# Inspection ROV for our survey crews

**Why**
- Our crews inspect quays, dams, moorings and subsea valves. Hired vehicles arrive late, and we can't repair them at sea.
- We need a tethered, remotely operated underwater vehicle in a protective frame, with camera, lamps, sonar and a grabber, which we can build and mend ourselves.

**Work**
- 300 m deep in salt water; also used in fresh water.
- 1.5 knots ahead. It pushes and turns in every direction.
- Holds 10 kg in the grabber, with the vehicle level.
- Jaws open 90 mm, grip with 140 N at the tips, hold the 19 mm handle of ISO 13628-8, and turn without limit with 5 N m.
- Camera looks 60° to each side, 55° up and 75° down.

**Fits with**
- Our tether: 450 m, 14 mm across, aramid braid, 2.5 mm² power cores. 400 V DC at the surface; 2,500 W for the vehicle's systems.
- Our scanning sonar: 104 mm across, 326 mm tall, 3.2 kg, with a clear view ahead.
- Storage bay: 1,700 x 950 x 950 mm, tether fitting included.

**Handling**
- At most 105 kg in air, and trimmed to neither sink nor rise.
- Lifting point: 2,300 N upward. Tether fitting: 2,300 N along the tether, 1,500 N any other way.
- Any bar of the frame takes 300 N from a knock or a hand without a lasting bend.
- A leaking thruster must not flood the electronics.
- Electronics come out on deck with hand tools.

**Volume and cost**
- 12 a year.
- €80,000 each in parts and workshop hours. No tooling above €5,000 for any one part.

**Making**
- Our workshop welds, machines, prints, and cuts and bends sheet and tube. Regular suppliers cast, mould, forge, extrude, spin, plate and assemble circuit boards.

## Design

**What the depth asks of the hull**

At 300 m the sea presses with 3 MPa. I size for 350 m, 3.5 MPa, to have something in hand. The other hard case is the grabber: 10 kg in the jaws hangs 774 mm ahead of the frame's datum and 194 mm to starboard, 76 N m nose-down. The vehicle's own righting moment is far smaller, so the propellers must hold it level.

I put the electronics, the camera and the thruster motors into one round hull, 360 across. A slimmer hull would save weight, but the thruster motors sit in its sides and point inward. At 260 across, the main converter, 140 wide and 60 high, wouldn't fit under the electronics tray, and the leads of opposite motors would come within 20 mm of each other. At 360 they stay 120 apart.

The wall is 10 mm of 6061-T6: 3.5 x 180 / 10 = 63 MPa round the barrel, against the 110 MPa of yield that this alloy keeps beside a weld. Buckling is further off: the short-tube formula gives about 9 MPa even if only the end rings stiffened it. Stainless steel at the same margin would need 5.4 mm and add about 18 kg per metre. The vehicle would sink.

The front is an acrylic dome, 15 thick, at 3.5 x 108 / (2 x 15) = 12.6 MPa. A flat window is cheaper but can't show what lies 75° down. The camera pans and tilts about the dome's centre, so only the dome is sealed and the head runs dry.

**Seven propellers, one kind of motor**

Two propellers push ahead, two sideways and three up or down. Two vertical ones couldn't control both pitch and roll. With three, the 10 kg load asks 115 N of the starboard one, and the aft one pulls down with 65 N.

Motors outside the hull would need no shaft through its wall, but would need seven more wet connectors, and a 62 mm can behind each 160 mm propeller. I keep the motors inside and let only slim housings out. Five thrusters turn the drive through a right angle with 2:1 bevel gears in a 50 mm pod; the sideways pair drives straight. A 450 W motor at 3,750 rpm gives 1.15 N m, so about 2.2 N m at the propeller after the gears. The propeller takes 2.0 for an estimated 130 N, and the seals 0.2. There is nothing to spare.

The sea pushes each 12 mm shaft inward with 400 N. A double-row angular contact bearing takes that and the thrust. A face seal holds the water, with oil and a lip seal behind it. Each motor has its own sealed can, so a flooded thruster stops there.

At 1.5 knots, a solid plate as large as the frame's front would drag about 170 N. Two propellers give 260 N at rest and less under way.

**Power**

At 7.5 A the tether loses 54 V and leaves 346 V. The converter makes 52 A at 48 V: 39 for the thrusters and 13 for everything else. Seven thrusters at full power would want 77 A, so the control board shares out the 39. The converter's 104 W of heat go through two wedge-locked rails into the wet wall.

**A grabber without an arm**

The vehicle can place itself, so a jointed arm would only add mass and seals. A straight grabber lies low to starboard, and the sonar stands to port, its head above the bow. Both grabber motors are electric; hydraulics would bring a pump and hoses. The wrist motor turns the whole grip drive, fed through a slip ring, so no lead winds up. A Tr12 x 3 screw closes the jaws and locks itself when power fails. With 2,000 N on the rod, the linkage gives 160 N at the tips when shut, its weakest position. Wide open, the links lie 64° off the rod. At the motor's peak of 3,000 N, with the sea's 400 N on the rod added, their pins then take 3,880 N. As loose 6 mm clevis pins they would bend at 3,880 x (12 + 2 x 3) / (8 x 21.2) = 412 MPa, twice the yield of their 316. Before release they and the fingers' pivot pins need a stronger steel.

**Frame, lifting and tether**

The frame is 316 tube, 20 x 1.5. The hardest case I find is the bow hoop's port leg, whose foot rests unwelded on the skid: 300 N sideways there, 239 below the rail that holds it, gives 191 MPa, and a push slanting forward and down about 200, against about 205 MPa of yield. A 16 mm tube of the same wall would pass 300. The tubes flood and drain through 4 mm holes.

A closed frame would be stiffer but would trap the hull, so I split it: four M6 bolts free the upper half. The hull lies in two acetal saddles under lined straps, and a key stops it from sliding or rolling.

The lifting lug is welded to the hull over the centre of gravity, which the parts' masses put about 10 mm ahead of the frame's datum and 320 below the lug's eye. Ahead of the tether's fitting, 176 further forward, the lug would hang the vehicle about 29° nose-high, and it could swing at the crew as it leaves the deck. So the tether's fin stands in front. Even a ring of barrel no longer than the lug's 90 mm foot would carry the 2,300 N at 0.24 x 2,300 x 175 x 6 / (90 x 10²) = 64 MPa. The tether is potted in a steel cone, which an acetal block holds on a welded fin. With 1,500 N sideways at the socket's end, 206 mm up, the fin's 56 x 25 foot bends at 53 MPa.

**Making twelve a year**

The €5,000 tooling limit settles the propellers. They come in two hands, and moulds for twisted blades would cost more than that, so all 84 a year are printed in nylon. The barrel is rolled plate, the dished ends are spun on one shared mandrel, and housings are turned and milled. Welding distorts, so seal bores and bearing seats are finished afterwards. That is why the hull's last seam lies away from the nose's seal seats.

**Order and service**

The hull is welded, machined and painted first. The thrusters are built on the bench and screwed on from outside. The loaded tray slides in from the front and plugs in at the mouth, then the nose closes. Keel and grabber go on the skid, then the hull, the upper frame with its lamps and sonar, and the tether. For service the tether, lamps and sonar are unplugged, one clip and two pins free the tether with its block, and the upper frame comes off. Three screws then free the nose, two levers draw it, and the tray is unplugged, its screws are taken out and its wedge locks loosened, and it slides out. The hull stays strapped down.

**Against the brief**

- 300 m: to be tested. I estimate 95 MPa in the thruster bosses' bores at 350 m, against 110. Six zinc anodes guard hull, frame and grabber in salt water; their life is still to be worked out, and so is what replaces them in fresh water, where zinc does little.
- 1.5 knots and motion in every direction: to be tested, with the tether's drag, which pulls about 240 mm ahead of the centre of gravity and so turns the bow in a cross-current.
- 10 kg held level: to be tested; 115 N needed of an estimated 130. A hull 175 mm shorter brings the aft propeller that much nearer, and would need 123.
- Jaws: opening met, 102 mm at the tips; grip met, 160 N before friction against 140, and half as much again at the motor's peak, but the pins are still to be mended; the vee throat takes the 19 mm handle. Turning with 5 N m is to be tested at depth: the motor gives 8, and the seals take some.
- Camera: met, 70° to each side, 65° up, 85° down. At full down-tilt the nose ring hides about half the picture, and at full up-tilt the camera's own yoke hides part of it.
- Tether and power: met, by the current budget above.
- Sonar: met ahead, with its head at 530 to 590 mm, over the bow hoop's top at 506; frame, lug and tether fitting shade other directions.
- Storage: met, 1,521 x 820 x about 830 mm.
- Mass: missed. The hull and dome alone displace about 97 litres and the whole vehicle about 120, so it must weigh about 120 kg to hang in the water. That is the price of the wide hull. Can the crews handle about 123 kg, ready for the sea? If not, before release the hull must displace about 18 litres less, some 175 mm of its length, with the side thrusters set closer together and the tray packed anew, the vehicle must shed as many kilos, and the lug must stand over the new centre of gravity. The model doesn't have this shorter hull.
- Neutral trim: to be tested; the sea takes about 3 kg more lead than fresh water.
- Lifting and tether loads: to be proof-loaded. The centre of gravity is still to be weighed: each 10 mm that it lies off the lug's eye tilts the hanging vehicle by about 2°. Before release the barrel under the fin must be worked out for its place. With ribs 66 and 172 mm away it would have 90 MPa at 350 m; here a rib and the joint ring stand nearer, at 56 and 112, but so do the openings of two thrusters.
- 300 N on any bar of the frame: to be tested; the bow hoop's leg has only about 5 MPa in hand, so before release it needs a 2 mm wall, which brings its stress down to about 162 MPa.
- Leaking thruster: separate sealed cans serve this; each is to be pressure tested.
- Electronics out with hand tools: met.
- Volume: met in principle; no process here needs more than 12 a year.
- Cost: not costed. Parts and hours must be priced against the €80,000 before release, and the ends' mandrel and any mould for the dome against the €5,000. The printed propellers, rolled hull and shared thruster parts serve it.

design.py (build123d, millimetres) builds the pieces and their assembly, and ends with product, the parts list, where each made piece names the folder of its shop programs. Its other words: bodies: what moves as one, the first standing still; joins: how the copies of a body hold; joints: a tree, each at 0 in the pose drawn; stops: copies that meet at the end of a range; loops: pins that close a linkage; couples: gears, screws, belts and cables; cables: drawn only; order: each copy with the way it comes from, and how far; show: about six seconds of the product at work; yearly: how many are made in a year; spec: the ratings, loads, sizes and flows of such a product; drives: what moves each axis; tools: tool points with their payload; balances: it walks, flies, swims or balances. Part 1 of 5:

FILE: design.py
"""Inspection ROV: a yellow pressure hull with a dome and seven thrusters, in a stainless cage, with a two-function grabber."""

from collections import defaultdict, namedtuple
from math import acos, asin, atan, atan2, cos, degrees, hypot, pi, radians, sin, sqrt, tan

from build123d import *


UP, DOWN, FORE, AFT, PORT, STARBOARD = (0, 0, 1), (0, 0, -1), (1, 0, 0), (-1, 0, 0), (0, 1, 0), (0, -1, 0)
SIDES = (-1, 1)  # starboard, port
ON_BASE = (Align.CENTER, Align.CENTER, Align.MIN)
UNDER_BASE = (Align.CENTER, Align.CENTER, Align.MAX)

# ======================================================================== drawing conventions

PITCH = {3: 0.5, 4: 0.7, 5: 0.8, 6: 1.0, 8: 1.25, 10: 1.5, 12: 1.75, 16: 2.0, 20: 2.5, 24: 3.0}
CLEAR = {3: 3.4, 4: 4.5, 5: 5.5, 6: 6.6, 8: 9.0}
POINT = 0.3  # a drill's point, in diameters
FINE = 1.5  # pitch of the turned housing threads
END_FLOAT, WASHER_T = 0.25, 1.6  # the wrist's play between its two bearings; an M6 or M8 washer
CORD, GLAND_WIDTH, GLAND_DEPTH = 2, 2.7, 1.55  # the usual O-ring and its groove

# A turned piece: corners (diameter, z, "C" chamfer or "R" radius) by rising z, grooves (floor diameter, z, width), and threads.
Turned = namedtuple("Turned", "outside inside grooves threads", defaults=((), (), ()))
Thread = namedtuple("Thread", "male d pitch start end")
# A hole from "at" along "way". kind: drill, ream or tap. sink: a counterbore (diameter, depth) or a countersink (diameter, 0).
Bore = namedtuple("Bore", "at way d depth kind through sink", defaults=("drill", True, None))
# A bent tube: corners, a radius for each bend, the tubes (point, direction) that its two ends are notched for, and the ends (0, -1) where water gathers.
Tube = namedtuple("Tube", "corners radii hosts feet", defaults=((),))


def polar(r, angle, z=0.0):
    return (r * cos(radians(angle)), r * sin(radians(angle)), z)


def around(count, first=0.0):
    return [first + k * 360 / count for k in range(count)]


def frame(origin, z_dir, x_dir=None):
    return Location(Plane(origin, x_dir=x_dir, z_dir=z_dir))


def tap_drill(d):
    return round(d - PITCH[d] + 0.001, 1)


def drilled_depth(hole):
    """How far the drill's full diameter goes: three pitches past a blind thread, 1 past a blind reamed seat."""
    return hole.depth + (0 if hole.through else {"tap": 3 * PITCH.get(hole.d, 0), "ream": 1, "drill": 0}[hole.kind])


def tapped(places, way, d, depth, through=False):
    return [Bore(at, way, d, depth, "tap", through) for at in places]


def cleared(places, way, screw, depth, sink=None):
    return [Bore(at, way, CLEAR[screw], depth, sink=sink) for at in places]


def spanner_hole(d, angle, z, size=5):
    """A blind hole for a hook spanner in a housing of that diameter."""
    return Bore(polar(d / 2, angle, z), polar(-1, angle), size, 3, through=False)


class ScrewJoint:
    """Two housings screwed together: a shoulder at z, a pilot with an O-ring, then a fine thread. The spigot points along way."""

    PILOT, RELIEF, LENGTH, RUN_OUT, GLAND, PLAY = 8, 2.5, 18, 2.5, 2.5, 0.05

    def __init__(self, z, way, pilot, sealed=True):
        at = lambda depth: z + way * depth
        span = lambda depth, width: (min(at(depth), at(depth + width)), width)
        d, mouth, foot = pilot - 2, self.PILOT + 0.5, self.LENGTH + 1.5
        self.z, self.way, self.pilot, self.minor, self.tip, self.floor = z, way, pilot, d - 1.6, at(self.LENGTH), at(foot + self.RUN_OUT)
        self.spigot = [(pilot - self.PLAY, z), (pilot - self.PLAY, at(self.PILOT), "C0.5"), (d, at(self.PILOT)), (d, self.tip, "C1")][::way]
        self.socket = [(pilot, z, "C0.8"), (pilot, at(mouth)), (d, at(mouth)), (d, at(foot)), (self.minor, at(foot)), (self.minor, self.floor)][::way]
        self.grooves = [(d - 2.2, *span(self.PILOT, self.RELIEF))] + sealed * [(pilot - 2 * GLAND_DEPTH, *span(self.GLAND, GLAND_WIDTH))]
        self.male = Thread(True, d, FINE, self.tip, at(self.PILOT + self.RELIEF))
        self.female = Thread(False, d, FINE, at(mouth), at(foot))
        self.ring = Pos(0, 0, at(self.GLAND + GLAND_WIDTH / 2))


# ======================================================================== cage

TUBE_D, TUBE_WALL, BEND_R = 20, 1.5, 60
NOTCH_D, NOTCH_GAP, NOTCH_SHORT, DRAIN_D = 20.5, 0.1, 5, 4  # the cage floods through drain holes
DRAIN_AT_WELD, DRAIN_AT_CAP = 11, 13  # each foot empties through a hole just over its weld or its end cap
CAGE_Y, MID_Z, LOW_Z = 400, 259, 237
HOOP_X = (-310, 300)
KNEE_Z, PEAK_Z = 475, 585
BOW_X, BOW_Y, BOW_Z, BOW_R = 615, 130, 496, 100
BOW_SHORT_Z, BOW_KNEE_Z, BOW_FOOT_Y = 322, 100, 88  # the starboard leg ends above the grabber
RISEN_Z = 337  # where the starboard middle rail meets the bow hoop
MID_FORE_X, MID_AFT_X, QUARTER_X, QUARTER_Y = 485, -345, -612, 150
STERN_X, STERN_Y, STERN_STRUT_Y = -725, 180, 130
SKID_Y, SKID_Z, SKID_AFT, SKID_FORE, SKID_R = 145, TUBE_D / 2, -530, 556, 40
LOW_FEET_X, LOW_KNEES_X, LOW_FORE_R, STRUT_X = (-455, 484), (-370, 468), 110, -9
STUB_X, STUB_END = 435, (-205, 238)  # carries the starboard lamp
TAB_X, TAB_W, TAB_T, TAB_BOLT_Z = (-275, 342), 30, 4, 279
BAR_W, BAR_T, BAR_SCREW_Y = 30, 5, 80

ROOF = atan((PEAK_Z - KNEE_Z) / CAGE_Y)
RIDGE_Z = PEAK_Z - BEND_R * (1 / cos(ROOF) - 1)
RAIL_Y = CAGE_Y - BEND_R * (1 - sqrt(0.5))  # the top rails meet the hoops half way round the knee
RAIL_Z = KNEE_Z - BEND_R * tan(pi / 4 - ROOF / 2) + BEND_R * sqrt(0.5)
SLANT = hypot(CAGE_Y - SKID_Y, LOW_Z - SKID_Z)
LEAN = degrees(atan2(CAGE_Y - SKID_Y, LOW_Z - SKID_Z))
SKID_HALF, HOOP_SPAN = (SKID_FORE - SKID_AFT) / 2, HOOP_X[1] - HOOP_X[0]
TOP_EASE, STERN_EASE, RIDGE_EASE = (0.2, 0.2), (0.3, 0.7), (0.2, 0.4)  # a notch on a bend is set toward the bend's centre, and cut deeper
BAR_TOP = SKID_Z + BAR_T / 2


def knee(x, y, side, ease):
    return ((x, y - side * ease[0], -ease[0]), (0, -side, 1), ease[1])


def mid_rail(side, bow_z):
    corners = [(BOW_X, side * BOW_Y, bow_z - MID_Z), (MID_FORE_X, side * CAGE_Y, 0), (MID_AFT_X, side * CAGE_Y, 0), (QUARTER_X, side * QUARTER_Y, 0), (STERN_X, side * STERN_STRUT_Y, RAIL_Z - MID_Z)]
    return Tube(corners, [BEND_R] * 3, [(corners[0], UP), (corners[-1], PORT)])


def notched(corners, radii, first, last, feet=()):
    return Tube(corners, radii, [first and (corners[0], first), last and (corners[-1], last)], feet)


SKID = notched([(0, -SKID_Y, 0), (SKID_HALF, -SKID_Y, 0), (SKID_HALF, SKID_Y, 0), (0, SKID_Y, 0)], [SKID_R] * 2, None, None)
LOWER_RAIL = notched([(LOW_FEET_X[0], 0, 0), (LOW_KNEES_X[0], 0, SLANT), (LOW_KNEES_X[1], 0, SLANT), (LOW_FEET_X[1], 0, 0)], [BEND_R, LOW_FORE_R], FORE, FORE, (0, -1))
STRUT = notched([(0, 0, 0), (0, 0, SLANT)], [], FORE, FORE, (0,))
PORT_RAIL, STARBOARD_RAIL = mid_rail(1, MID_Z), mid_rail(-1, RISEN_Z)
HOOP = notched([(0, -CAGE_Y, 0), (0, -CAGE_Y, KNEE_Z - MID_Z), (0, 0, PEAK_Z - MID_Z), (0, CAGE_Y, KNEE_Z - MID_Z), (0, CAGE_Y, 0)], [BEND_R] * 3, FORE, FORE, (0, -1))
TOP_RAIL = Tube([(-HOOP_SPAN / 2, 0, 0), (HOOP_SPAN / 2, 0, 0)], [], [knee(end * HOOP_SPAN / 2, 0, 1, TOP_EASE) for end in SIDES])
STERN_RAIL = Tube([(0, -RAIL_Y, 0), (STERN_X - HOOP_X[0], -STERN_Y, 0), (STERN_X - HOOP_X[0], STERN_Y, 0), (0, RAIL_Y, 0)], [BEND_R] * 2, [knee(0, side * RAIL_Y, side, STERN_EASE) for side in SIDES])
RIDGE_END = (BOW_X - HOOP_X[1], 0, BOW_Z - RIDGE_Z)
RIDGE = Tube([(0, 0, 0), RIDGE_END], [], [((0, 0, -RIDGE_EASE[0]), PORT, RIDGE_EASE[1]), (RIDGE_END, PORT)], (-1,))
BOW_HOOP = notched([(0, -BOW_Y, BOW_SHORT_Z), (0, -BOW_Y, BOW_Z), (0, BOW_Y, BOW_Z), (0, BOW_Y, BOW_KNEE_Z), (SKID_FORE - BOW_X, BOW_FOOT_Y, SKID_Z)], [BOW_R, BOW_R, BEND_R], None, PORT, (-1,))
LAMP_STUB = notched([(0, 0, 0), (0, STUB_END[0] + CAGE_Y, STUB_END[1] - MID_Z)], [], FORE, None, (-1,))
LOWER_TAB_H, UPPER_TAB_H = TAB_BOLT_Z - LOW_Z + 8, TAB_BOLT_Z - MID_Z - 8  # from the bolt down to the edge
TAB_TOP = 11

# ======================================================================== hull

AXIS_Z, HULL_R, HULL_WALL = 336, 180, 10  # 350 m of water gives 63 MPa round the barrel, 64 at the bosses' welds and 95 in their bores
CLOSING_X = 122  # the barrel's two courses meet on a rib, in the last seam of the hull, 180 from the nose's seal seats; it is dressed flush
BARREL_X, FORE_BARREL_X = (-370, CLOSING_X), (CLOSING_X, 290)
SEAM_X, SPIGOT_L, SPIGOT_D, OPENING_D, SPIGOT_PLAY = 300, 30, 336, 304, 0.3  # the seam lies ahead of the saddle, so the nose carries nothing
RING_SHOULDER = 7  # behind it, the joint ring has the barrel's wall for its seam
HULL_CORD, HULL_GLAND, HULL_GLANDS = 4, (3.2, 5), (15, 22.5)  # depth and width; distances from the seam
RELIEF_D, RELIEF_L, RELIEF_SLOPE = 339, 11, 30  # the collar's screw holes pass clear over the O-rings, and a cone then squeezes them
SEAM_SCREW_Z, SEAM_SCREWS = 7, around(3)
PRY_W, PRY_GAP, PRY_DEPTH, PRY_ANGLES = 16, 3, 7, (90, 270)  # two levers draw the nose off its O-rings
SHELL_L, SHELL_STRAIGHT, SHELL_R, SHELL_ANGLE = 108, 4, 110, 25.5
PAD_D, PAD_H, PAD_Z, PAD_ANGLE = 26, 3, 14, 71  # on the nose: from the shell's rim, and degrees from the top toward starboard
RIB_T, WELD_GAP, LIMBER_R = 8, 0.2, 11  # water passes the ribs through a limber hole
RIB_X = (-120, CLOSING_X - RIB_T / 2)
HOOK_AT, HOOK_D, HOOK_BORE, HOOK_MOUTH = (110, 60), 38, 26, 12  # the ribs carry the hull's leads clear of the tray
COMPASS_Z, COMPASS, COMPASS_SCREW = 124, (44, 30, 10), 17  # on a rib's crown, 190 from the tray's currents
END_D, END_T, END_BORE = 278, 10, 186
END_SPIGOT_D, END_SPIGOT_L, END_WEB, END_SKIRT_BORE = 262, 44, 22, 220  # the deep skirt keeps the ring from twisting under the dome's 120 kN
END_SCREW_R, END_SCREWS = 126, around(8, 22.5)
FACE_GLAND_R, FACE_CORD, FACE_GLAND = 103, 3, (2.3, 4.2)
NOSE_X = SEAM_X + SPIGOT_L + SHELL_L + END_T
TAIL_X = BARREL_X[0] - SHELL_L - END_T
SURGE_X, SWAY_X, HEAVE_X = -205, -2, 208
PEG_D, PEG_L, PEG_PLAY, PEG_MOUTH = 20, 22, 0.4, 25  # the hull's key stands in the aft saddle, and keeps it from sliding or rolling
BOSS_Y, BOSS_D, BOSS_L, BOSS_BORE = 192, 104, 36, 64  # its ring makes up for the opening, and stands as far out of the wall as in, so it doesn't twist under pressure
FLANGE_SCREW_R, FLANGE_SCREWS = 37.5, (60, 120, 240, 300)
SENSOR_PORTS = ((-28, 45), (-80, 56))  # depth sensor and vacuum plug: x, and degrees from the top toward starboard
PORT_HOLE, PORT_D, PORT_H = 25, 36, 6
LUG_T, LUG_X, LUG_FOOT, LUG_PEAK, LUG_R, LUG_SLOT = 12, -10, 90, (0, 162), 18, ((25, 72), 52, 14, 106)  # its eye is over the centre of gravity; slot: middle, length, width, angle
# The tether's fin bears 2.3 kN along the tether and 1.5 kN any way at its socket's end. It is welded to the barrel, and to a pad, threaded over it, that spreads the load:
# with 1.5 kN at 350 m, the fin has 80 MPa, and the barrel would have 90 with ribs 66 and 172 away; here a rib and the joint ring are nearer. Its head leans forward inside the block, so that the two pins stand 50 apart
FIN_X, FIN_W, FIN_T, FIN_PLAY, FIN_PINS, FIN_PIN_D = 178, 56, 25, 0.4, ((0, 28), (34, 65)), 12
DOUBLER_L, DOUBLER_T, DOUBLER_ANGLE, DOUBLER_R = 80, 8, 47, 15
DOUBLER_WINDOW = (FIN_W + WELD_GAP, 2 * degrees(asin((FIN_T + WELD_GAP) / 2 / HULL_R)))  # its length and angle
FIN_HOLES = [Bore((x, z, FIN_T), DOWN, FIN_PIN_D, FIN_T, "ream") for x, z in FIN_PINS]
DOME_R, DOME_WALL, DOME_FLANGE_D, DOME_CENTRE, DOME_ROOT_R = 108, 15, 236, 12, 2
CUSHION_T, CUSHION_SQUEEZE = 1.5, 0.3  # a rubber ring presses the dome on its seat
NOSE_RING_D, NOSE_RING_L = 276, 21
GUARD_R, GUARD_ROD, GUARD_ROD_R, GUARD_Z, GUARD_SUNK = 133, 8, 131, 114, 16
CLOSURE_T, DRUM_D, DRUM_L, DRUM_BORE, DRUM_WALL, CLOSURE_SPIGOT, CLOSURE_PLAY = 12, 190, 60, 160, 24, 16, 0.15
CONNECTOR_R, ANODE_ANGLES, CLOSURE_EARTH_R = 64, (72, 288), 85
CONNECTORS = {"port lamp": (108, 12), "sonar": (144, 16), "grabber": (180, 20), "starboard lamp": (216, 12), "tether": (252, 24)}  # angle and thread: each kind takes only its own plug
ANODE_D, ANODE_H = 30, 14
BAR_ANODE_X, SHELF_ANODE_Y = 33, 100  # the cage is insulated from the hull, and has three anodes of its own

# Electronics tray, measured from the hull's axis
SHEET_R = 4  # inside radius of the bends in 3 mm sheet
TRAY_T, TRAY_TOP, TRAY_Y, TRAY_AFT = 3, -68, 122, -400
TRAY_FORE, TRAY_SCREW, TRAY_APRON, APRON_CORNER, LEDGE_Y = SEAM_X + SPIGOT_L, (104, -119), (111, -134), 14, 106
TRAY_SIDE_END, TRAY_CORNER, TRAY_PLAY, KERB_H, TRAY_EARTH, HULL_EARTH_R = TRAY_FORE - 12, 6, 0.8, 6, (305, -48), 158
# Two wedge locks clamp the tray's edges in rails that are welded to the wet wall: the converter's 104 W lift it 40 K over the sea
HEAT_RAIL_X, HEAT_RAIL_L, HEAT_RAIL_Y, HEAT_RAIL_LIP, HEAT_RAIL_FLARE = -235, 210, 112, 5, (6, 2)
WEDGE, WEDGE_Y, WEDGE_SCREW = (200, 6.4, 6.8), 116.5, 80  # its size when tight
HEAT_SLOT_H, HEAT_SLOT_Z = TRAY_T + WEDGE[2], TRAY_TOP + (WEDGE[2] - TRAY_T) / 2
BOARD_L, BOARD_W, BOARD_T, BOARD_HOLE, STANDOFF_L, STANDOFF_D = 100, 70, 1.6, 3.2, 10, 4.2
BOARD_HOLES = [(i * (BOARD_L / 2 - 5), j * (BOARD_W / 2 - 5)) for i in SIDES for j in SIDES]
BOARD_PLACES = [(-345 + 106 * row, side * 48) for row in range(6) for side in SIDES]
PLUG_H = 10  # where a lead leaves its plug, over the board
DRIVER_PLUGS = {"supply": (-28, -27), "bus in": (6, -29), "bus out": (26, -29), "motor": (-8, 27), "encoder": (28, 29)}
CONTROL_PLUGS = {"sonar": (-30, -29), "tether": (-10, -29), "bus out": (10, -29), "supply": (29, -27), "depth": (-30, 29), "camera": (-10, 29), "pan": (10, 29), "tilt": (30, 29),
                 "leak": (-42, 16), "compass": (-41, -2), "fans": (-40, -18)}
FUSE_BLOCK = (78, 64, 22)
Unit = namedtuple("Unit", "x y size screws")
MAINS_CONVERTER = Unit(-230, 0, (310, 140, 60), [(i * x, j * 60) for x in (48, 145) for i in SIDES for j in SIDES])
AUX_CONVERTER = Unit(115, 0, (237, 100, 41), [(i * 105, j * 40) for i in SIDES for j in SIDES])
LOOM_SOCKETS = {side: Unit(268, side * 90, (50, 40, 50), [(i * 18, 0) for i in SIDES]) for side in SIDES}  # every lead from the hull plugs in here, in the mouth
SUPPLY_SOCKET = Unit(294, 0, (40, 30, 36), [(i * 13, 0) for i in SIDES])
CAMERA_SOCKET = Unit(308, 45, (20, 30, 34), [(0, j * 10) for j in SIDES])
FAN_W, FAN_T, FAN_HOLE, FAN_SCREW, FAN_Y, FAN_Z = 50, 15, 46, 20, 45, -106  # on the apron: they stir the air over the boards and the wet hull
FAN_SCREWS = [(side * FAN_Y + i * FAN_SCREW, FAN_Z + j * FAN_SCREW) for side in SIDES for i in SIDES for j in SIDES]
APRON_HOLES = [*[(side * TRAY_SCREW[0], TRAY_SCREW[1], CLEAR[5]) for side in SIDES], *[(side * FAN_Y, FAN_Z, FAN_HOLE) for side in SIDES], *[(y, z, CLEAR[3]) for y, z in FAN_SCREWS]]
PROBE_X, PROBE_L, PROBE_T = (-250, -10, 200), 30, 3  # one in each bay
GROMMET_X, GROMMET_HOLE = (-40, 252), 22

# Camera head, measured from the dome's centre. It hangs from its shelf, so that nothing lies under the lens: z points down
MODULE, GEAR_TEETH, PINION_TEETH, BACKLASH = 1, 48, 24, 0.12
GEAR_FACE, GEAR_HUB, PINION_FACE, PINION_OUT, KEY_R = 5, 1.7, 4.5, 4.9, 11
PAN_RANGE, TILT_RANGE, STOP_SLOT_W = (-70, 70), (-85, 65), 3.4  # a 3 mm pin in each gear meets the ends of a slot
GEAR_CENTRES, GEAR_L = MODULE * (GEAR_TEETH + PINION_TEETH) / 2, GEAR_FACE + GEAR_HUB
BRACKET_T, PIVOT_D, PIVOT_L, SERVO_SCREW = 3, 6, 10, 8.5
SHELF_Z, SHELF_AFT, SHELF_Y, TONGUE, SHELF_EAR = -48, -100, 92, (16, 26), (58, -104)
SKIRT_END = -END_T - END_SPIGOT_L
SHELF_SCREW, SHELF_WALL = (76, -94), SKIRT_END - DOME_CENTRE
CAMERA_W, CAMERA_BODY, LENS_D, LENS_L = 32, (-28, 4), 28, 26
CRADLE_Y, CRADLE_X, CRADLE_Z, CAMERA_SCREWS = 26, (-14, 8), (-21, 9), ((-7, -8), (-7, 8))
PIVOT_PLAY, CRADLE_FLOAT = PIVOT_L - GEAR_L - BRACKET_T, 1.5  # the port cheek locates the cradle, between gear hub and screw head; the starboard pivot floats
CRADLE_FACE_Y = {1: CRADLE_Y, -1: -CRADLE_Y - CRADLE_FLOAT}
YOKE_Y, YOKE_FLOOR, YOKE_X, YOKE_ARM = CRADLE_Y + GEAR_L + PIVOT_PLAY / 2, SHELF_Z + GEAR_L, 15, (-50, 17)
SHELF_CLIP, YOKE_CLIP_Z, YOKE_CLIP_H = (-92, 20), -25, 3.5  # one clip holds the head's three leads on the shelf, and one the tilt motor's on the yoke
COIL_D, COIL_AT, COIL_R, COIL_PITCH, COIL_TURNS = 6, (340, 75, 368), 26, 7, 5  # the coiled lead from the shelf to the tray

TRAY_HOLES = [Bore((x + i, y + j, 0), DOWN, STANDOFF_D, TRAY_T) for x, y in BOARD_PLACES for i, j in BOARD_HOLES]
TRAY_UNITS = (MAINS_CONVERTER, AUX_CONVERTER, *LOOM_SOCKETS.values(), SUPPLY_SOCKET, CAMERA_SOCKET)
TRAY_DECK_HOLES = [*TRAY_HOLES, *cleared([(*TRAY_EARTH, 0), *[(unit.x + x, unit.y + y, 0) for unit in TRAY_UNITS for x, y in unit.screws]], DOWN, 4, TRAY_T),
                   *[Bore((x, 0, 0), DOWN, GROMMET_HOLE, TRAY_T) for x in GROMMET_X]]
WEDGE_HOLES = cleared([(HEAT_RAIL_X + end * WEDGE_SCREW, side * WEDGE_Y, -TRAY_T) for end in SIDES for side in SIDES], UP, 3, TRAY_T, (7, 0))
COMPASS_SEATS = tapped([(side * COMPASS_SCREW, COMPASS_Z, RIB_T) for side in SIDES], DOWN, 3, RIB_T, True)
SPIGOT_ROOT, EDGE_BREAK = RELIEF_L - 0.5, 0.5
JOINT_RING = Turned([(2 * HULL_R, FORE_BARREL_X[1] - SEAM_X), (2 * HULL_R, 0, f"C{EDGE_BREAK}"), (RELIEF_D - SPIGOT_PLAY, 0), (RELIEF_D - SPIGOT_PLAY, SPIGOT_ROOT), (SPIGOT_D - SPIGOT_PLAY, SPIGOT_ROOT), (SPIGOT_D - SPIGOT_PLAY, SPIGOT_L, "C1")],
                    [(2 * (HULL_R - HULL_WALL), FORE_BARREL_X[1] - SEAM_X), (2 * (HULL_R - HULL_WALL), -RING_SHOULDER), (OPENING_D, -RING_SHOULDER), (OPENING_D, SPIGOT_L, "C1")],
                    [(SPIGOT_D - 2 * HULL_GLAND[0], z, HULL_GLAND[1]) for z in HULL_GLANDS])
JOINT_RING_HOLES = [h for a in SEAM_SCREWS for h in tapped([polar((RELIEF_D - SPIGOT_PLAY) / 2, a, SEAM_SCREW_Z)], polar(-1, a), 5, 11)]
TRAY_SEATS = tapped([(TRAY_SCREW[1], side * TRAY_SCREW[0], SPIGOT_L) for side in SIDES], DOWN, 5, 11)
HULL_EARTH_SEAT = tapped([(0, HULL_EARTH_R, SPIGOT_L)], DOWN, 4, 9)
RELIEF_END = RELIEF_L + (RELIEF_D - SPIGOT_D) / 2 / tan(radians(RELIEF_SLOPE))
NOSE_COLLAR = Turned([(2 * HULL_R, 0, "C1"), (2 * HULL_R, SPIGOT_L)], [(RELIEF_D, 0, "C1"), (RELIEF_D, RELIEF_L), (SPIGOT_D, RELIEF_END), (SPIGOT_D, SPIGOT_L)])
COLLAR_HOLES = [h for a in SEAM_SCREWS for h in cleared([polar(HULL_R, a, SEAM_SCREW_Z)], polar(-1, a), 5, HULL_R - RELIEF_D / 2 + 0.5, (11.6, 0))]
NOSE_PAD = Turned([(PAD_D, 0), (PAD_D, PAD_H, "C1.5")])
HULL_KEY = Turned([(PEG_D - PEG_PLAY, -PEG_L, "C2"), (PEG_D - PEG_PLAY, 0, "C3")])  # bevelled for its weld, which is dressed flush
PORT_HOLES = [Bore((x, -HULL_R * sin(radians(a)), HULL_R * cos(radians(a))), (0, sin(radians(a)), -cos(radians(a))), PORT_HOLE, HULL_WALL + 2) for x, a in SENSOR_PORTS]
END_RING = Turned([(END_SPIGOT_D, SKIRT_END, "C1"), (END_SPIGOT_D, -END_T), (END_D, -END_T, "C0.5"), (END_D, 0, "C1")],
                  [(END_SKIRT_BORE, SKIRT_END, "C1"), (END_SKIRT_BORE, -END_WEB, "R5"), (END_BORE, -END_WEB, "C1"), (END_BORE, 0, "C1.5")])
END_RING_HOLES = tapped([polar(END_SCREW_R, a) for a in END_SCREWS], DOWN, 5, 14)
SHELF_SEATS = tapped([(-SHELF_SCREW[1], side * SHELF_SCREW[0], SKIRT_END) for side in SIDES], UP, 4, 9)
BOSS = Turned([(BOSS_D - WELD_GAP, -BOSS_L, "C1"), (BOSS_D - WELD_GAP, 0, "C4")], [(BOSS_BORE, -BOSS_L, "C0.5"), (BOSS_BORE, 0, "C1")])
BOSS_HOLES = tapped([polar(FLANGE_SCREW_R, a) for a in FLANGE_SCREWS], DOWN, 4, 11)
SENSOR_BOSS = Turned([(PORT_HOLE - WELD_GAP, -14, "C1"), (PORT_HOLE - WELD_GAP, 0), (PORT_D, 0), (PORT_D, PORT_H, "C1")])
SENSOR_BOSS_HOLES = tapped([(0, 0, PORT_H)], DOWN, 12, PORT_H + 14, True)
DOME_RECESS = DOME_WALL + CUSHION_T - CUSHION_SQUEEZE
NOSE_RING = Turned([(NOSE_RING_D, 0, "C0.5"), (NOSE_RING_D, NOSE_RING_L, "C1")], [(DOME_FLANGE_D + 1, 0, "C1"), (DOME_FLANGE_D + 1, DOME_RECESS), (2 * DOME_R + 2, DOME_RECESS), (2 * DOME_R + 2, NOSE_RING_L, "C2")])
NOSE_RING_RIM_HOLES = [spanner_hole(NOSE_RING_D, a, NOSE_RING_L / 2) for a in END_SCREWS]
NOSE_RING_HOLES = [*cleared([polar(END_SCREW_R, a, NOSE_RING_L) for a in END_SCREWS], DOWN, 5, NOSE_RING_L, (11.6, 0)),
                   *[Bore(polar(GUARD_ROD_R, a, NOSE_RING_L), DOWN, GUARD_ROD + 0.1, GUARD_SUNK, through=False) for a in around(4)]]
CLOSURE = Turned([(END_BORE - CLOSURE_PLAY, -CLOSURE_SPIGOT, "C1.5"), (END_BORE - CLOSURE_PLAY, 0), (NOSE_RING_D, 0, "C0.5"), (NOSE_RING_D, CLOSURE_T, "C1.5"), (DRUM_D, CLOSURE_T, "R6"), (DRUM_D, DRUM_L, "R12")],
                 [(DRUM_BORE, -CLOSURE_SPIGOT, "C1"), (DRUM_BORE, DRUM_L - DRUM_WALL, "R3"), (BOSS_BORE, DRUM_L - DRUM_WALL, "C1"), (BOSS_BORE, DRUM_L, "C1")],
                 [(END_BORE - 2 * FACE_GLAND[0], -10, FACE_GLAND[1])])
CLOSURE_HOLES = [*cleared([polar(END_SCREW_R, a, CLOSURE_T) for a in END_SCREWS], DOWN, 5, CLOSURE_T),
                 *tapped([polar(FLANGE_SCREW_R, a, DRUM_L) for a in FLANGE_SCREWS], DOWN, 4, 11),
                 *[h for a, d in CONNECTORS.values() for h in tapped([polar(CONNECTOR_R, a, DRUM_L)], DOWN, d, DRUM_WALL, True)],
                 *tapped([polar(CONNECTOR_R, a, DRUM_L) for a in ANODE_ANGLES], DOWN, 6, 14)]
CLOSURE_EARTH_SEAT = tapped([(CLOSURE_EARTH_R, 0, -CLOSURE_SPIGOT)], UP, 4, 9)
CAMERA_GEAR = Turned([(MODULE * (GEAR_TEETH + 2), 0), (MODULE * (GEAR_TEETH + 2), GEAR_FACE), (14, GEAR_FACE), (14, GEAR_L)], [(PIVOT_D, 0), (PIVOT_D, GEAR_L)])
CAMERA_GEAR_HOLES = [Bore((0, side * KEY_R, 0), UP, 2.98, GEAR_FACE, "ream") for side in SIDES]
CAMERA_PINION = Turned([(MODULE * (PINION_TEETH + 2), 0), (MODULE * (PINION_TEETH + 2), PINION_FACE)])
SERVO_SHAFT_D, SERVO_FLAT, PINION_PLAY = 4, 1.5, 0.04  # the gearmotor's D shaft
CAMERA_CRADLE_HOLES = [*[h for side in SIDES for h in tapped([(0, CRADLE_FACE_Y[side], 0)], (0, -side, 0), 5, abs(CRADLE_FACE_Y[side]) - CAMERA_W / 2, True)],
                       Bore((0, CRADLE_Y, -KEY_R), STARBOARD, 3.1, 4, through=False),
                       *cleared([(x, y, CRADLE_Z[0]) for x, y in CAMERA_SCREWS], UP, 3, -CRADLE_Z[0] - CAMERA_W / 2)]

# ======================================================================== thrusters
# z runs outward from the boss's face; in a pod, from the crossing of the two shafts toward the propeller.

FLANGE_D, FLANGE_T, NECK_D, POD_D, POD_AT, POD_SEAT, NOSE_AT = 86, 16, 34, 50, 96, 18, 84
CAN_JOINT, CAP_JOINT = ScrewJoint(-20, 1, 58), ScrewJoint(40, -1, 40)  # the can is sealed, so a flooded thruster doesn't flood the hull
STATOR_D, STATOR_Z, ROTOR_D, ROTOR_Z = 50, (-66, 0), 30, (-60, -6)
REAR_BEARING_Z, NECK_BEARING_Z, POD_BEARING_Z, CAN_END, CAP_END, SEAL_W = -84, 56, -28, -92, 60, 7
THRUST_BEARING_D, THRUST_BEARING_W = 30, 14  # bearing 3200 takes the sea's 400 N on the shaft and the propeller's thrust
LIP_SEAL_Z, FACE_SEAL_Z, FACE_SEAL_D, OIL_PLUG = 34, (46, 52), 26, (60, 43.5)  # a face seal holds the sea, with oil and a lip seal behind it
# Three shim packs, each 0.5 to 1.5 thick in steps of 0.05, set the bevel gears on the welded housing: one the pinion's depth, one the wheel's, and the cap's
# the propeller shaft's float. A wave spring holds the motor shaft up to the neck's shims with 90 N, against 40 N from the teeth
SHIM_T, SHIM_BORES, SHIM_FLOAT, WAVE_H, WAVE_T = 1, {22: 18, 28: 22, 30: 24}, 0.05, 2, 0.4
NECK_SHOULDER, CAP_SHOULDER = NECK_BEARING_Z + 6 + SHIM_T, CAP_JOINT.tip + 8 + SHIM_T + SHIM_FLOAT
POD_FLOOR, MOTOR_SHAFT_END = POD_BEARING_Z - SHIM_T, REAR_BEARING_Z + WAVE_H
SHAFT_D, JOURNAL_D, PINION_BORE = 12, 10, 6
CHROME_T, TRACK_Z = 0.05, (32, 44)  # a lip seal's track is ground so much under size, chromed thicker than that, and ground again
SHAFT_BACK_D = SHAFT_D - 0.02  # bearing, wheel and collar come on over the shaft's back, and never cross the track
THRUST_SEAT_D, SEAL_GRIP = JOURNAL_D + 0.01, 0.08  # m5 under the thrust bearing; the face seal's two rubber sleeves grip cap and shaft
BEVEL_TEETH, BEVEL_FACE, PINION_BACK, PINION_PIN, WHEEL_PIN = (15, 30), 5, 25, 21, 15  # module 1
HUB_D, HUB_Z, THRUST_WASHER_T, DRIVE_PIN_Z, SHAFT_END, PROP_PITCH = 26, (64, 96), 2, 68, 109, 90  # 130 N of thrust for 2 N m at 1875 rpm; the seals take 0.2 N m more
# Radius, chord, thickness and rake. At peak thrust a soaked blade bends 1.7, and still passes the spokes by 7
BLADE = [(8, 22, 10, 0), (25, 30, 8, 0), (42, 46, 6, 0), (58, 52, 4.5, 0.5), (71, 42, 3.2, 2), (79, 20, 2.2, 3)]
BLADE_Z = 84
SHROUD_D, SHROUD_T, SHROUD_Z = 176, 3, (66, 94)
SPOKE_D, SPOKE_ENDS = 10, ((POD_D / 2, 27), (SHROUD_D / 2 - SHROUD_T - 0.15, 73))
SPOKE_L = hypot(SPOKE_ENDS[1][0] - SPOKE_ENDS[0][0], SPOKE_ENDS[1][1] - SPOKE_ENDS[0][1])
SPOKE_RISE = degrees(atan2(SPOKE_ENDS[1][1] - SPOKE_ENDS[0][1], SPOKE_ENDS[1][0] - SPOKE_ENDS[0][0]))
NOSE_JOINT = ScrewJoint(NOSE_AT + CAP_JOINT.z, -1, CAP_JOINT.pilot)

FOOT = [(BOSS_BORE - 0.06, CAN_JOINT.z, "C0.8"), (BOSS_BORE - 0.06, 0), (FLANGE_D, 0, "C0.5"), (FLANGE_D, FLANGE_T, "C1")]
FOOT_GLAND = (BOSS_BORE - 2 * GLAND_DEPTH, -8, GLAND_WIDTH)
FLANGE_HOLES = cleared([polar(FLANGE_SCREW_R, a, FLANGE_T) for a in FLANGE_SCREWS], DOWN, 4, FLANGE_T, (8, 4.5))
CONE_HOLES = cleared([polar(FLANGE_SCREW_R, a) for a in FLANGE_SCREWS], UP, 4, FLANGE_T)
LEG = Turned([*FOOT, (58, FLANGE_T), (NECK_D, 36), (NECK_D, POD_AT - POD_SEAT, "C0.5")],
             [*CAN_JOINT.socket, (24, CAN_JOINT.floor, "C1"), (24, NECK_BEARING_Z - 1.5), (22, NECK_BEARING_Z - 1.5, "C0.4"), (22, NECK_SHOULDER), (18, NECK_SHOULDER), (18, POD_AT - POD_SEAT)],
             [FOOT_GLAND], [CAN_JOINT.female])
CONE_BORE, CONE_BORE_Z = (48, 33), (55, 80)  # hollow, to save weight
CONE = Turned([*FOOT, (65, FLANGE_T), (65, 40), (POD_D, 100), (POD_D, NOSE_JOINT.z, "C0.5")],
              [*CAN_JOINT.socket, (CONE_BORE[0], CAN_JOINT.floor, "C1"), *zip(CONE_BORE, CONE_BORE_Z), (CONE_BORE[1], NOSE_JOINT.floor), *NOSE_JOINT.socket], [FOOT_GLAND], [CAN_JOINT.female, NOSE_JOINT.female])
MOTOR_CAN = Turned([(62, CAN_END, "C1"), (62, CAN_JOINT.z, "C0.5"), *CAN_JOINT.spigot],
                   [(0, CAN_END), (0, REAR_BEARING_Z - 2), (24, REAR_BEARING_Z - 2), (24, REAR_BEARING_Z), (THRUST_BEARING_D, REAR_BEARING_Z), (THRUST_BEARING_D, REAR_BEARING_Z + THRUST_BEARING_W, "C0.5"),
                    (47, REAR_BEARING_Z + THRUST_BEARING_W), (47, STATOR_Z[0]), (STATOR_D, STATOR_Z[0]), (STATOR_D, CAN_JOINT.tip, "C0.5")], CAN_JOINT.grooves, [CAN_JOINT.male])
LEAD_R, PENETRATOR_L, PENETRATOR_SHANK = 22, 12, 10
MOTOR_CAN_HOLES = tapped([(LEAD_R, 0, CAN_END)], UP, 10, 17.5)
POD = Turned([(POD_D, -36, "R18"), (POD_D, CAP_JOINT.z, "C0.5")],
             [(0, -36), (0, POD_FLOOR - 2), (24, POD_FLOOR - 2), (24, POD_FLOOR), (THRUST_BEARING_D, POD_FLOOR), (THRUST_BEARING_D, POD_BEARING_Z + THRUST_BEARING_W, "C0.5"),
              (33, POD_BEARING_Z + THRUST_BEARING_W), (33, CAP_JOINT.floor), *CAP_JOINT.socket], threads=[CAP_JOINT.female])
POD_WINDOW, NECK_SEAT_D = 19, NECK_D + 0.06
SEAL_CAP = Turned([*CAP_JOINT.spigot, (POD_D, CAP_JOINT.z, "C0.5"), (POD_D, CAP_JOINT.z + 7), (32, CAP_END)],
                  [(28, CAP_JOINT.tip, "C0.5"), (28, CAP_SHOULDER), (14, CAP_SHOULDER), (14, LIP_SEAL_Z), (22, LIP_SEAL_Z), (22, FACE_SEAL_Z[0], "C0.5"),
                   (FACE_SEAL_D, FACE_SEAL_Z[0]), (FACE_SEAL_D, CAP_END, "C0.5")], CAP_JOINT.grooves, [CAP_JOINT.male])
OIL_WAY = (polar(POD_D / 2, *OIL_PLUG), polar(-1, OIL_PLUG[0]))
SEAL_CAP_HOLES = [*tapped(OIL_WAY[:1], OIL_WAY[1], 4, 7.5), Bore(*OIL_WAY, 2, 14.5), *[spanner_hole(POD_D, a, CAP_JOINT.z + 3.7, 4) for a in (150, 330)]]


def chrome_track(d, start, end):
    """The corners of a seal's track, without its chrome."""
    return [(d, start), (d - 2 * CHROME_T, start), (d - 2 * CHROME_T, end), (d, end)]


def propeller_shaft(rear, shift):
    """A shaft from its rear journal to the propeller's nut; shift: where the pod's zero lies on it."""
    hub, nut, end = HUB_Z[0] - THRUST_WASHER_T + shift, HUB_Z[1] + shift, SHAFT_END + shift
    bearing, track = CAP_JOINT.tip + shift, chrome_track(SHAFT_D, *[z + shift for z in TRACK_Z])
    return Turned([(THRUST_SEAT_D, rear, "C0.5"), (THRUST_SEAT_D, rear + THRUST_BEARING_W), (SHAFT_BACK_D, rear + THRUST_BEARING_W, "C0.3"), (SHAFT_BACK_D, bearing), (SHAFT_D, bearing),
                   *track, (SHAFT_D, hub, "C0.3"), (JOURNAL_D, hub), (JOURNAL_D, nut, "C0.2"), (8, nut), (8, end, "C0.8")],
                  grooves=[(6.2, nut, 2.5)], threads=[Thread(True, 8, PITCH[8], end, nut + 2.5)])


def cross_hole(z, across, d):
    return Bore((0, across / 2, z), STARBOARD, d, across, "ream")


PROP_SHAFT, SWAY_SHAFT = propeller_shaft(POD_BEARING_Z, 0), propeller_shaft(REAR_BEARING_Z, NOSE_AT)
PROP_SHAFT_HOLES = [cross_hole(WHEEL_PIN, SHAFT_D, 3), cross_hole(DRIVE_PIN_Z, JOURNAL_D, 3)]
SWAY_SHAFT_HOLES = [cross_hole(NOSE_AT + WHEEL_PIN, SHAFT_D, 3), cross_hole(NOSE_AT + DRIVE_PIN_Z, JOURNAL_D, 3)]
MOTOR_SHAFT = Turned([(THRUST_SEAT_D, MOTOR_SHAFT_END, "C0.5"), (THRUST_SEAT_D, MOTOR_SHAFT_END + THRUST_BEARING_W), (SHAFT_D, MOTOR_SHAFT_END + THRUST_BEARING_W), (SHAFT_D, NECK_BEARING_Z), (JOURNAL_D, NECK_BEARING_Z),
                      (JOURNAL_D, POD_AT - PINION_BACK, "C0.5"), (PINION_BORE, POD_AT - PINION_BACK), (PINION_BORE, POD_AT - 12, "C0.5")])
MOTOR_SHAFT_HOLES = [cross_hole(POD_AT - PINION_PIN, PINION_BORE, 2)]
THRUST_COLLAR = Turned([(20, 8, "C0.5"), (20, CAP_JOINT.tip - 1), (16, CAP_JOINT.tip - 1), (16, CAP_JOINT.tip)], [(SHAFT_D, 8, "C0.3"), (SHAFT_D, CAP_JOINT.tip)])
THRUST_COLLAR_HOLES = [cross_hole(WHEEL_PIN, 20, 3)]

# ======================================================================== grabber
# z runs forward from the front housing's face; the fingers open along x.

GRAB_AT = (555, -194, 140)
HEAD_D, FRONT_D, BODY_D, REAR_D, CAN_D = 74, 106, 96, 76, 66
FRONT_JOINT, CAN_FORE_JOINT, CAN_AFT_JOINT = ScrewJoint(-104, -1, 86), ScrewJoint(-610, 1, 62), ScrewJoint(-790, -1, 62)
REAR_SEAM, REAR_FLANGE_T, REAR_SCREW_R = -344, 6, 43
REAR_PILOT, REAR_SPIGOT, REAR_GLAND = 76, 16, 7  # the motor tube is pushed on, so neither the key nor the slip ring's lead has to turn
INLET_BORE, INLET_D, INLET_T, INLET_SCREW_R = 22, 44, 6, 17  # flanged: it goes on last, over plugged leads
GRAB_END, WEB_Z, SLIP_RING_Z = -876, (-456, -450), (-444, -414)
MOTOR_TUBE_BORE, GRAB_PROBE_Z, GRAB_PROBE_T = 62, -425, 1.5  # a leak probe lies in the motor tube, and its lead has a hole in the web
SPINDLE_D, SPINDLE_END, WRIST_BEARINGS_Z, ROD_D = 25, -84, (-60, -24), 12
# Two lip seals, with grease between them, run on a hard-chromed stainless sleeve; a bronze liner guides the plain rod and holds its O-rings
WRIST_SEALS_Z, WRIST_TRACK_D, SLEEVE_SEAT_D, SLEEVE_GLAND = (-SEAL_W, 5), 30, 26, 6
ROD_LINER_D, ROD_LINER_Z, ROD_LINER_GLAND, BOND_GAP = 18, (15, 50), 40, 0.04
HOUSING_NOSE, SLEEVE_END = WRIST_SEALS_Z[1] + SEAL_W, WRIST_BEARINGS_Z[1] + 12
HEAD_BACK = HOUSING_NOSE + 2
CARRIER_D, CARRIER_END, SPACER_END, MOTOR_FLANGE_T, CUP_END, STUB_Z = 54, -180, -216, 5, -360, -446
CARRIER_SCREW_R, WRIST_SCREW_R, SCREW_BEARING_Z, NUT_Z, NUT_CUP_END = 23, 17.5, (-184, -170), (-150, -130), -106
LEAD, LEAD_SCREW_Z, COUPLING_END, COUPLING_PIN_Z, COUPLING_SET_Z = 3, (-197, -122), -212, -190, -205  # Tr12 x 3
NUT_CUP_D, NUT_THREAD, DOG_Z, KEYWAY_FLOOR = 25, 20, -111, 10.2  # a dog screw in the carrier keeps the nut from turning
CLEVIS_Z, CLEVIS_W, SLOT_W, FINGER_T, LINK_T, PIN_D = (52, 76), 30, 12.4, 12, 3, 6
FINGER_PIVOT, FINGER_PIN, CROSSHEAD_PIN = (26, 65), (19, 109), (8, 84)  # x, z
FINGER_TIP, FINGER_OPEN = 231, 17.5
JAW_W, JAW_FROM = 30, 122  # wide jaws carry the wrist's torque without prying open
THROAT_X, VEE_Z, VEE_DEPTH, VEE_ANGLE = 7, 165, 3, 120  # clamps the 19 mm handle of ISO 13628-8
JAW_GROOVE_W, JAW_GROOVES_Y = 3, (-9, -3, 3, 9)  # their edges keep the load from sliding out sideways
JAW_GROOVES = ((2.2, 200, FINGER_TIP + 4), (THROAT_X + VEE_DEPTH + 1, 150, 180))  # floor, from, to
CROSSHEAD_Z, CROSSHEAD_X = (58, 90), 14
LINK_L = hypot(FINGER_PIN[0] - CROSSHEAD_PIN[0], FINGER_PIN[1] - CROSSHEAD_PIN[1])
BANDS = ((-159, CAN_D), (232, BODY_D), (428, BODY_D))  # x, and the diameter held
BAND_W, BAND_T, BLOCK_L, BLOCK_HORN, BLOCK_GROOVE, BLOCK_SCREWS = 14, 0.8, 44, 20, 1.2, ((-15, 20), (15, -20))


def rod_travel(angle):
    """How far the rod goes out to open each finger by that angle."""
    x, z = FINGER_PIN[0] - FINGER_PIVOT[0], FINGER_PIN[1] - FINGER_PIVOT[1]
    x, z = FINGER_PIVOT[0] + x * cos(radians(angle)) + z * sin(radians(angle)), FINGER_PIVOT[1] + z * cos(radians(angle)) - x * sin(radians(angle))
    return z - sqrt(LINK_L**2 - (x - CROSSHEAD_PIN[0]) ** 2) - CROSSHEAD_PIN[1]


STROKE = round(rod_travel(FINGER_OPEN), 1)
OPEN_STOP = NUT_CUP_END + STROKE + 0.2  # the nut cup meets this shoulder in the carrier just before the keyway ends
KEYWAY_END = DOG_Z - STROKE - 3
FRONT_HOUSING = Turned([*FRONT_JOINT.spigot, (FRONT_D, FRONT_JOINT.z, "C1"), (FRONT_D, 0, "C3"), (HEAD_D, 0), (HEAD_D, HOUSING_NOSE, "C1")],
                       [(72, FRONT_JOINT.tip, "C1"), (72, WRIST_BEARINGS_Z[0]), (47, WRIST_BEARINGS_Z[0], "C0.5"), (47, WRIST_BEARINGS_Z[0] + 12), (41, WRIST_BEARINGS_Z[0] + 12), (41, WRIST_BEARINGS_Z[1]), (47, WRIST_BEARINGS_Z[1]), (47, HOUSING_NOSE, "C0.5")],
                       FRONT_JOINT.grooves, [FRONT_JOINT.male])
HUB_SCREW_Z, PLUG_SEAT = SPINDLE_END + 11, (16, 5.5)
HUB_SEAT_D, HUB_SEAT_DEPTH = 6.1, 3  # the carrier's set screw stands in this flat seat in the spindle, and carries torque and thrust
FRONT_HOUSING_HOLES = tapped([(43, 0, 0)], DOWN, 6, 12)
PLUG_HOLES = [Bore((0, -FRONT_D / 2, HUB_SCREW_Z), PORT, 8, 18, "tap", sink=PLUG_SEAT)]  # lets a key reach the carrier's set screw
GRABBER_ANODE_SEAT = [Bore((0, -FRONT_D / 2, -22), PORT, 6, 15, "tap", False, (ANODE_D + 2, 2.6))]
FRONT_SPANNER_HOLES = [spanner_hole(FRONT_D, 270, -50)]

GRABBER_BODY = Turned([(BODY_D, REAR_SEAM, "C0.5"), (BODY_D, FRONT_JOINT.z, "C0.5")],
                      [(REAR_PILOT, REAR_SEAM, "C1.5"), (REAR_PILOT, REAR_SEAM + REAR_SPIGOT + 1), (74, REAR_SEAM + REAR_SPIGOT + 1), (74, -240), (82, -230), (82, FRONT_JOINT.floor), *FRONT_JOINT.socket],
                      threads=[FRONT_JOINT.female])
GRABBER_BODY_HOLES = [*tapped([polar(REAR_SCREW_R, a, REAR_SEAM) for a in around(4, 45)], UP, 4, 11), spanner_hole(BODY_D, 270, -170)]
MOTOR_TUBE = Turned([(REAR_D, CAN_FORE_JOINT.z, "C1.5"), (REAR_D, REAR_SEAM - REAR_FLANGE_T), (BODY_D, REAR_SEAM - REAR_FLANGE_T, "C1"), (BODY_D, REAR_SEAM, "C0.5"),
                     (REAR_PILOT - ScrewJoint.PLAY, REAR_SEAM), (REAR_PILOT - ScrewJoint.PLAY, REAR_SEAM + REAR_SPIGOT, "C1")],
                    [*CAN_FORE_JOINT.socket, (56, CAN_FORE_JOINT.floor), (56, WEB_Z[0]), (28, WEB_Z[0]), (28, WEB_Z[1]), (MOTOR_TUBE_BORE, WEB_Z[1]), (MOTOR_TUBE_BORE, REAR_SEAM + REAR_SPIGOT, "C2")],
                    [(REAR_PILOT - 2 * GLAND_DEPTH, REAR_SEAM + REAR_GLAND, GLAND_WIDTH)], [CAN_FORE_JOINT.female])
WEB_LEAD_R, SPOUT_D = 24.5, 6  # the slip ring's lead comes through a spout, which also keeps its case from turning
MOTOR_TUBE_HOLES = [*cleared([polar(WRIST_SCREW_R, a, WEB_Z[1]) for a in around(4, 45)], DOWN, 4, WEB_Z[1] - WEB_Z[0]), *[Bore((side * WEB_LEAD_R, 0, WEB_Z[1]), DOWN, SPOUT_D + 0.2, WEB_Z[1] - WEB_Z[0]) for side in SIDES]]
REAR_FLANGE_HOLES = cleared([polar(REAR_SCREW_R, a, REAR_SEAM) for a in around(4, 45)], DOWN, 4, REAR_FLANGE_T)
JUNCTION_CAN = Turned([*CAN_AFT_JOINT.spigot, (CAN_D, CAN_AFT_JOINT.z, "C0.5"), (CAN_D, CAN_FORE_JOINT.z, "C0.5"), *CAN_FORE_JOINT.spigot], [(52, CAN_AFT_JOINT.tip, "C0.5"), (52, CAN_FORE_JOINT.tip, "C0.5")],
                      [*CAN_AFT_JOINT.grooves, *CAN_FORE_JOINT.grooves], [CAN_AFT_JOINT.male, CAN_FORE_JOINT.male])
JUNCTION_CAN_HOLES = [spanner_hole(CAN_D, 80, -630)]
JUNCTION_CAP = Turned([(REAR_D, GRAB_END, "C3"), (REAR_D, CAN_AFT_JOINT.z, "C2")], [(INLET_BORE, GRAB_END, "C1"), (INLET_BORE, GRAB_END + 16), (56, GRAB_END + 16), (56, CAN_AFT_JOINT.floor), *CAN_AFT_JOINT.socket],
                      threads=[CAN_AFT_JOINT.female])
JUNCTION_CAP_HOLES = [*tapped([polar(INLET_SCREW_R, a, GRAB_END) for a in around(4, 45)], UP, 4, 8), spanner_hole(REAR_D, 85, -845)]
HEAD_MOUTH_D = 19.5  # the liner's O-ring passes clear of the slot's edges, and a cone then squeezes it
JAW_HEAD = Turned([(SPINDLE_D, SPINDLE_END, "C1"), (SPINDLE_D, SLEEVE_END), (SLEEVE_SEAT_D - BOND_GAP, SLEEVE_END + 1.5), (SLEEVE_SEAT_D - BOND_GAP, HEAD_BACK), (HEAD_D, HEAD_BACK, "C1.5"), (HEAD_D, CLEVIS_Z[1], "C3")],
                  [(13, SPINDLE_END), (13, ROD_LINER_Z[0]), (ROD_LINER_D, ROD_LINER_Z[0]), (ROD_LINER_D, ROD_LINER_Z[1]), (HEAD_MOUTH_D, CLEVIS_Z[0]), (HEAD_MOUTH_D, CLEVIS_Z[1], "C0.5")],
                  [(SLEEVE_SEAT_D - 2 * GLAND_DEPTH, SLEEVE_GLAND, GLAND_WIDTH)])
WRIST_SLEEVE = Turned([(WRIST_TRACK_D, SLEEVE_END, "C0.8"), *chrome_track(WRIST_TRACK_D, WRIST_SEALS_Z[0], HOUSING_NOSE), (WRIST_TRACK_D, HEAD_BACK)], [(SLEEVE_SEAT_D, SLEEVE_END), (SLEEVE_SEAT_D, HEAD_BACK, "C0.8")])
ROD_LINER = Turned([(ROD_LINER_D - BOND_GAP, ROD_LINER_Z[0], "C0.5"), (ROD_LINER_D - BOND_GAP, ROD_LINER_Z[1])], [(ROD_D, ROD_LINER_Z[0]), (ROD_D, ROD_LINER_Z[1], "C0.5")],
                   [(ROD_LINER_D - 2 * GLAND_DEPTH, ROD_LINER_GLAND, GLAND_WIDTH)])
ROD_GLANDS, ROD_GLAND_D = (22, 28), ROD_D + 2 * GLAND_DEPTH  # in the liner's bore, between the two lands that take the jaws' side load
JAW_HEAD_HOLES = [Bore((side * FINGER_PIVOT[0], CLEVIS_W / 2, FINGER_PIVOT[1]), STARBOARD, PIN_D, CLEVIS_W, "ream") for side in SIDES]
SEAL_BACKING = Turned([(46.9, WRIST_BEARINGS_Z[1] + 12, "C0.3"), (46.9, -SEAL_W, "C0.3")],  # carries the sea's 3.6 kN from the wrist seal to the bearing's outer ring
                      [(40, WRIST_BEARINGS_Z[1] + 12), (40, WRIST_BEARINGS_Z[1] + 13), (30.6, WRIST_BEARINGS_Z[1] + 13), (30.6, -SEAL_W)])
CARRIER_NOSE = WRIST_BEARINGS_Z[0] - END_FLOAT
CARRIER = Turned([(CARRIER_D, CARRIER_END, "C0.5"), (CARRIER_D, CARRIER_END + 8, "C0.5"), (38, CARRIER_END + 8), (38, CARRIER_NOSE - 2, "C1"), (31, CARRIER_NOSE - 2), (31, CARRIER_NOSE)],
                 [(30, CARRIER_END, "C0.5"), (30, SCREW_BEARING_Z[1]), (26, SCREW_BEARING_Z[1]), (26, OPEN_STOP), (17, OPEN_STOP), (17, SPINDLE_END), (SPINDLE_D + 0.03, SPINDLE_END), (SPINDLE_D + 0.03, CARRIER_NOSE, "C0.5")])
CARRIER_HOLES = cleared([polar(CARRIER_SCREW_R, a, CARRIER_END) for a in around(4, 45)], UP, 4, 8)
CARRIER_SIDE_HOLES = [*tapped([(0, -19, HUB_SCREW_Z)], PORT, 6, 8, True), *tapped([(19, 0, DOG_Z)], AFT, 6, 7, True)]
MOTOR_SPACER = Turned([(CARRIER_D, SPACER_END, "C0.5"), (CARRIER_D, CARRIER_END, "C0.5")], [(26, SPACER_END, "C0.5"), (26, SCREW_BEARING_Z[0]), (30, SCREW_BEARING_Z[0]), (30, CARRIER_END, "C0.5")])
MOTOR_SPACER_HOLES = cleared([polar(CARRIER_SCREW_R, a, CARRIER_END) for a in around(4, 45)], DOWN, 4, CARRIER_END - SPACER_END)
MOTOR_SPACER_SIDE_HOLES = [Bore((CARRIER_D / 2, 0, COUPLING_SET_Z), AFT, 6, 16)]
CUP_MOUTH, CUP_LEAD_R, KEY_W = SPACER_END - MOTOR_FLANGE_T, 14.5, 4
DRIVE_CUP = Turned([(20, STUB_Z, "C0.8"), (20, CUP_END), (CARRIER_D, CUP_END, "C1.5"), (CARRIER_D, CUP_MOUTH, "C0.5")],
                   [(12, STUB_Z, "C1"), (12, STUB_Z + 24), (0, STUB_Z + 24), (0, CUP_END + 7), (38, CUP_END + 7), (38, CUP_MOUTH, "C0.5")])
DRIVE_CUP_HOLES = tapped([polar(CARRIER_SCREW_R, a, CUP_MOUTH) for a in around(4, 45)], DOWN, 4, 13)
DRIVE_CUP_LEAD_HOLES = [Bore((CUP_LEAD_R, 0, CUP_END), UP, 5, 7)]
COUPLING = Turned([(20, COUPLING_END, "C0.5"), (20, SCREW_BEARING_Z[0] - 1), (15, SCREW_BEARING_Z[0] - 1), (15, SCREW_BEARING_Z[0])], [(10, COUPLING_END), (10, SCREW_BEARING_Z[0])])
COUPLING_HOLES = [cross_hole(COUPLING_PIN_Z, 20, 4), *tapped([(10, 0, COUPLING_SET_Z)], AFT, 4, 6.5, True)]
NUT_CUP = Turned([(NUT_CUP_D, NUT_Z[0], "C0.5"), (NUT_CUP_D, NUT_CUP_END, "C1")],
                 [(NUT_THREAD, NUT_Z[0]), (NUT_THREAD, NUT_Z[1]), (tap_drill(NUT_THREAD), NUT_Z[1]), (tap_drill(NUT_THREAD), NUT_CUP_END - 13), (8, NUT_CUP_END - 13), (8, NUT_CUP_END)],
                 threads=[Thread(False, NUT_THREAD, PITCH[NUT_THREAD], *NUT_Z), Thread(False, 8, PITCH[8], NUT_CUP_END, NUT_CUP_END - 13)])
ROD_SHOULDER_D, ROD_LEAD_IN = 10.4, 3  # a 15 degree cone leads the rod through its O-rings
PUSH_ROD = Turned([(8, NUT_CUP_END - 12, "C0.8"), (8, NUT_CUP_END), (ROD_SHOULDER_D, NUT_CUP_END), (ROD_D - 0.04, NUT_CUP_END + ROD_LEAD_IN), (ROD_D - 0.04, CROSSHEAD_Z[0], "C0.5")],
                  grooves=[(6.2, NUT_CUP_END - 2.5, 2.5)], threads=[Thread(True, 8, PITCH[8], NUT_CUP_END - 12, NUT_CUP_END - 2.5)])
ROD_SLOT = (2, 2.5)  # a screwdriver turns the bare rod into the nut cup; then the crosshead slides on, and one screw holds it
PUSH_ROD_HOLES = tapped([(0, 0, CROSSHEAD_Z[0])], DOWN, 6, 15)
CROSSHEAD_HOLES = [Bore((side * CROSSHEAD_PIN[0], FINGER_T / 2, CROSSHEAD_PIN[1]), STARBOARD, PIN_D, FINGER_T, "ream") for side in SIDES]
CROSSHEAD_SEAT = cleared([(0, 0, CROSSHEAD_Z[1])], DOWN, 6, CROSSHEAD_Z[1] - CROSSHEAD_Z[0])
FINGER_HOLES = [Bore((x, FINGER_T / 2, z), STARBOARD, PIN_D, FINGER_T, "ream") for x, z in (FINGER_PIVOT, FINGER_PIN)]
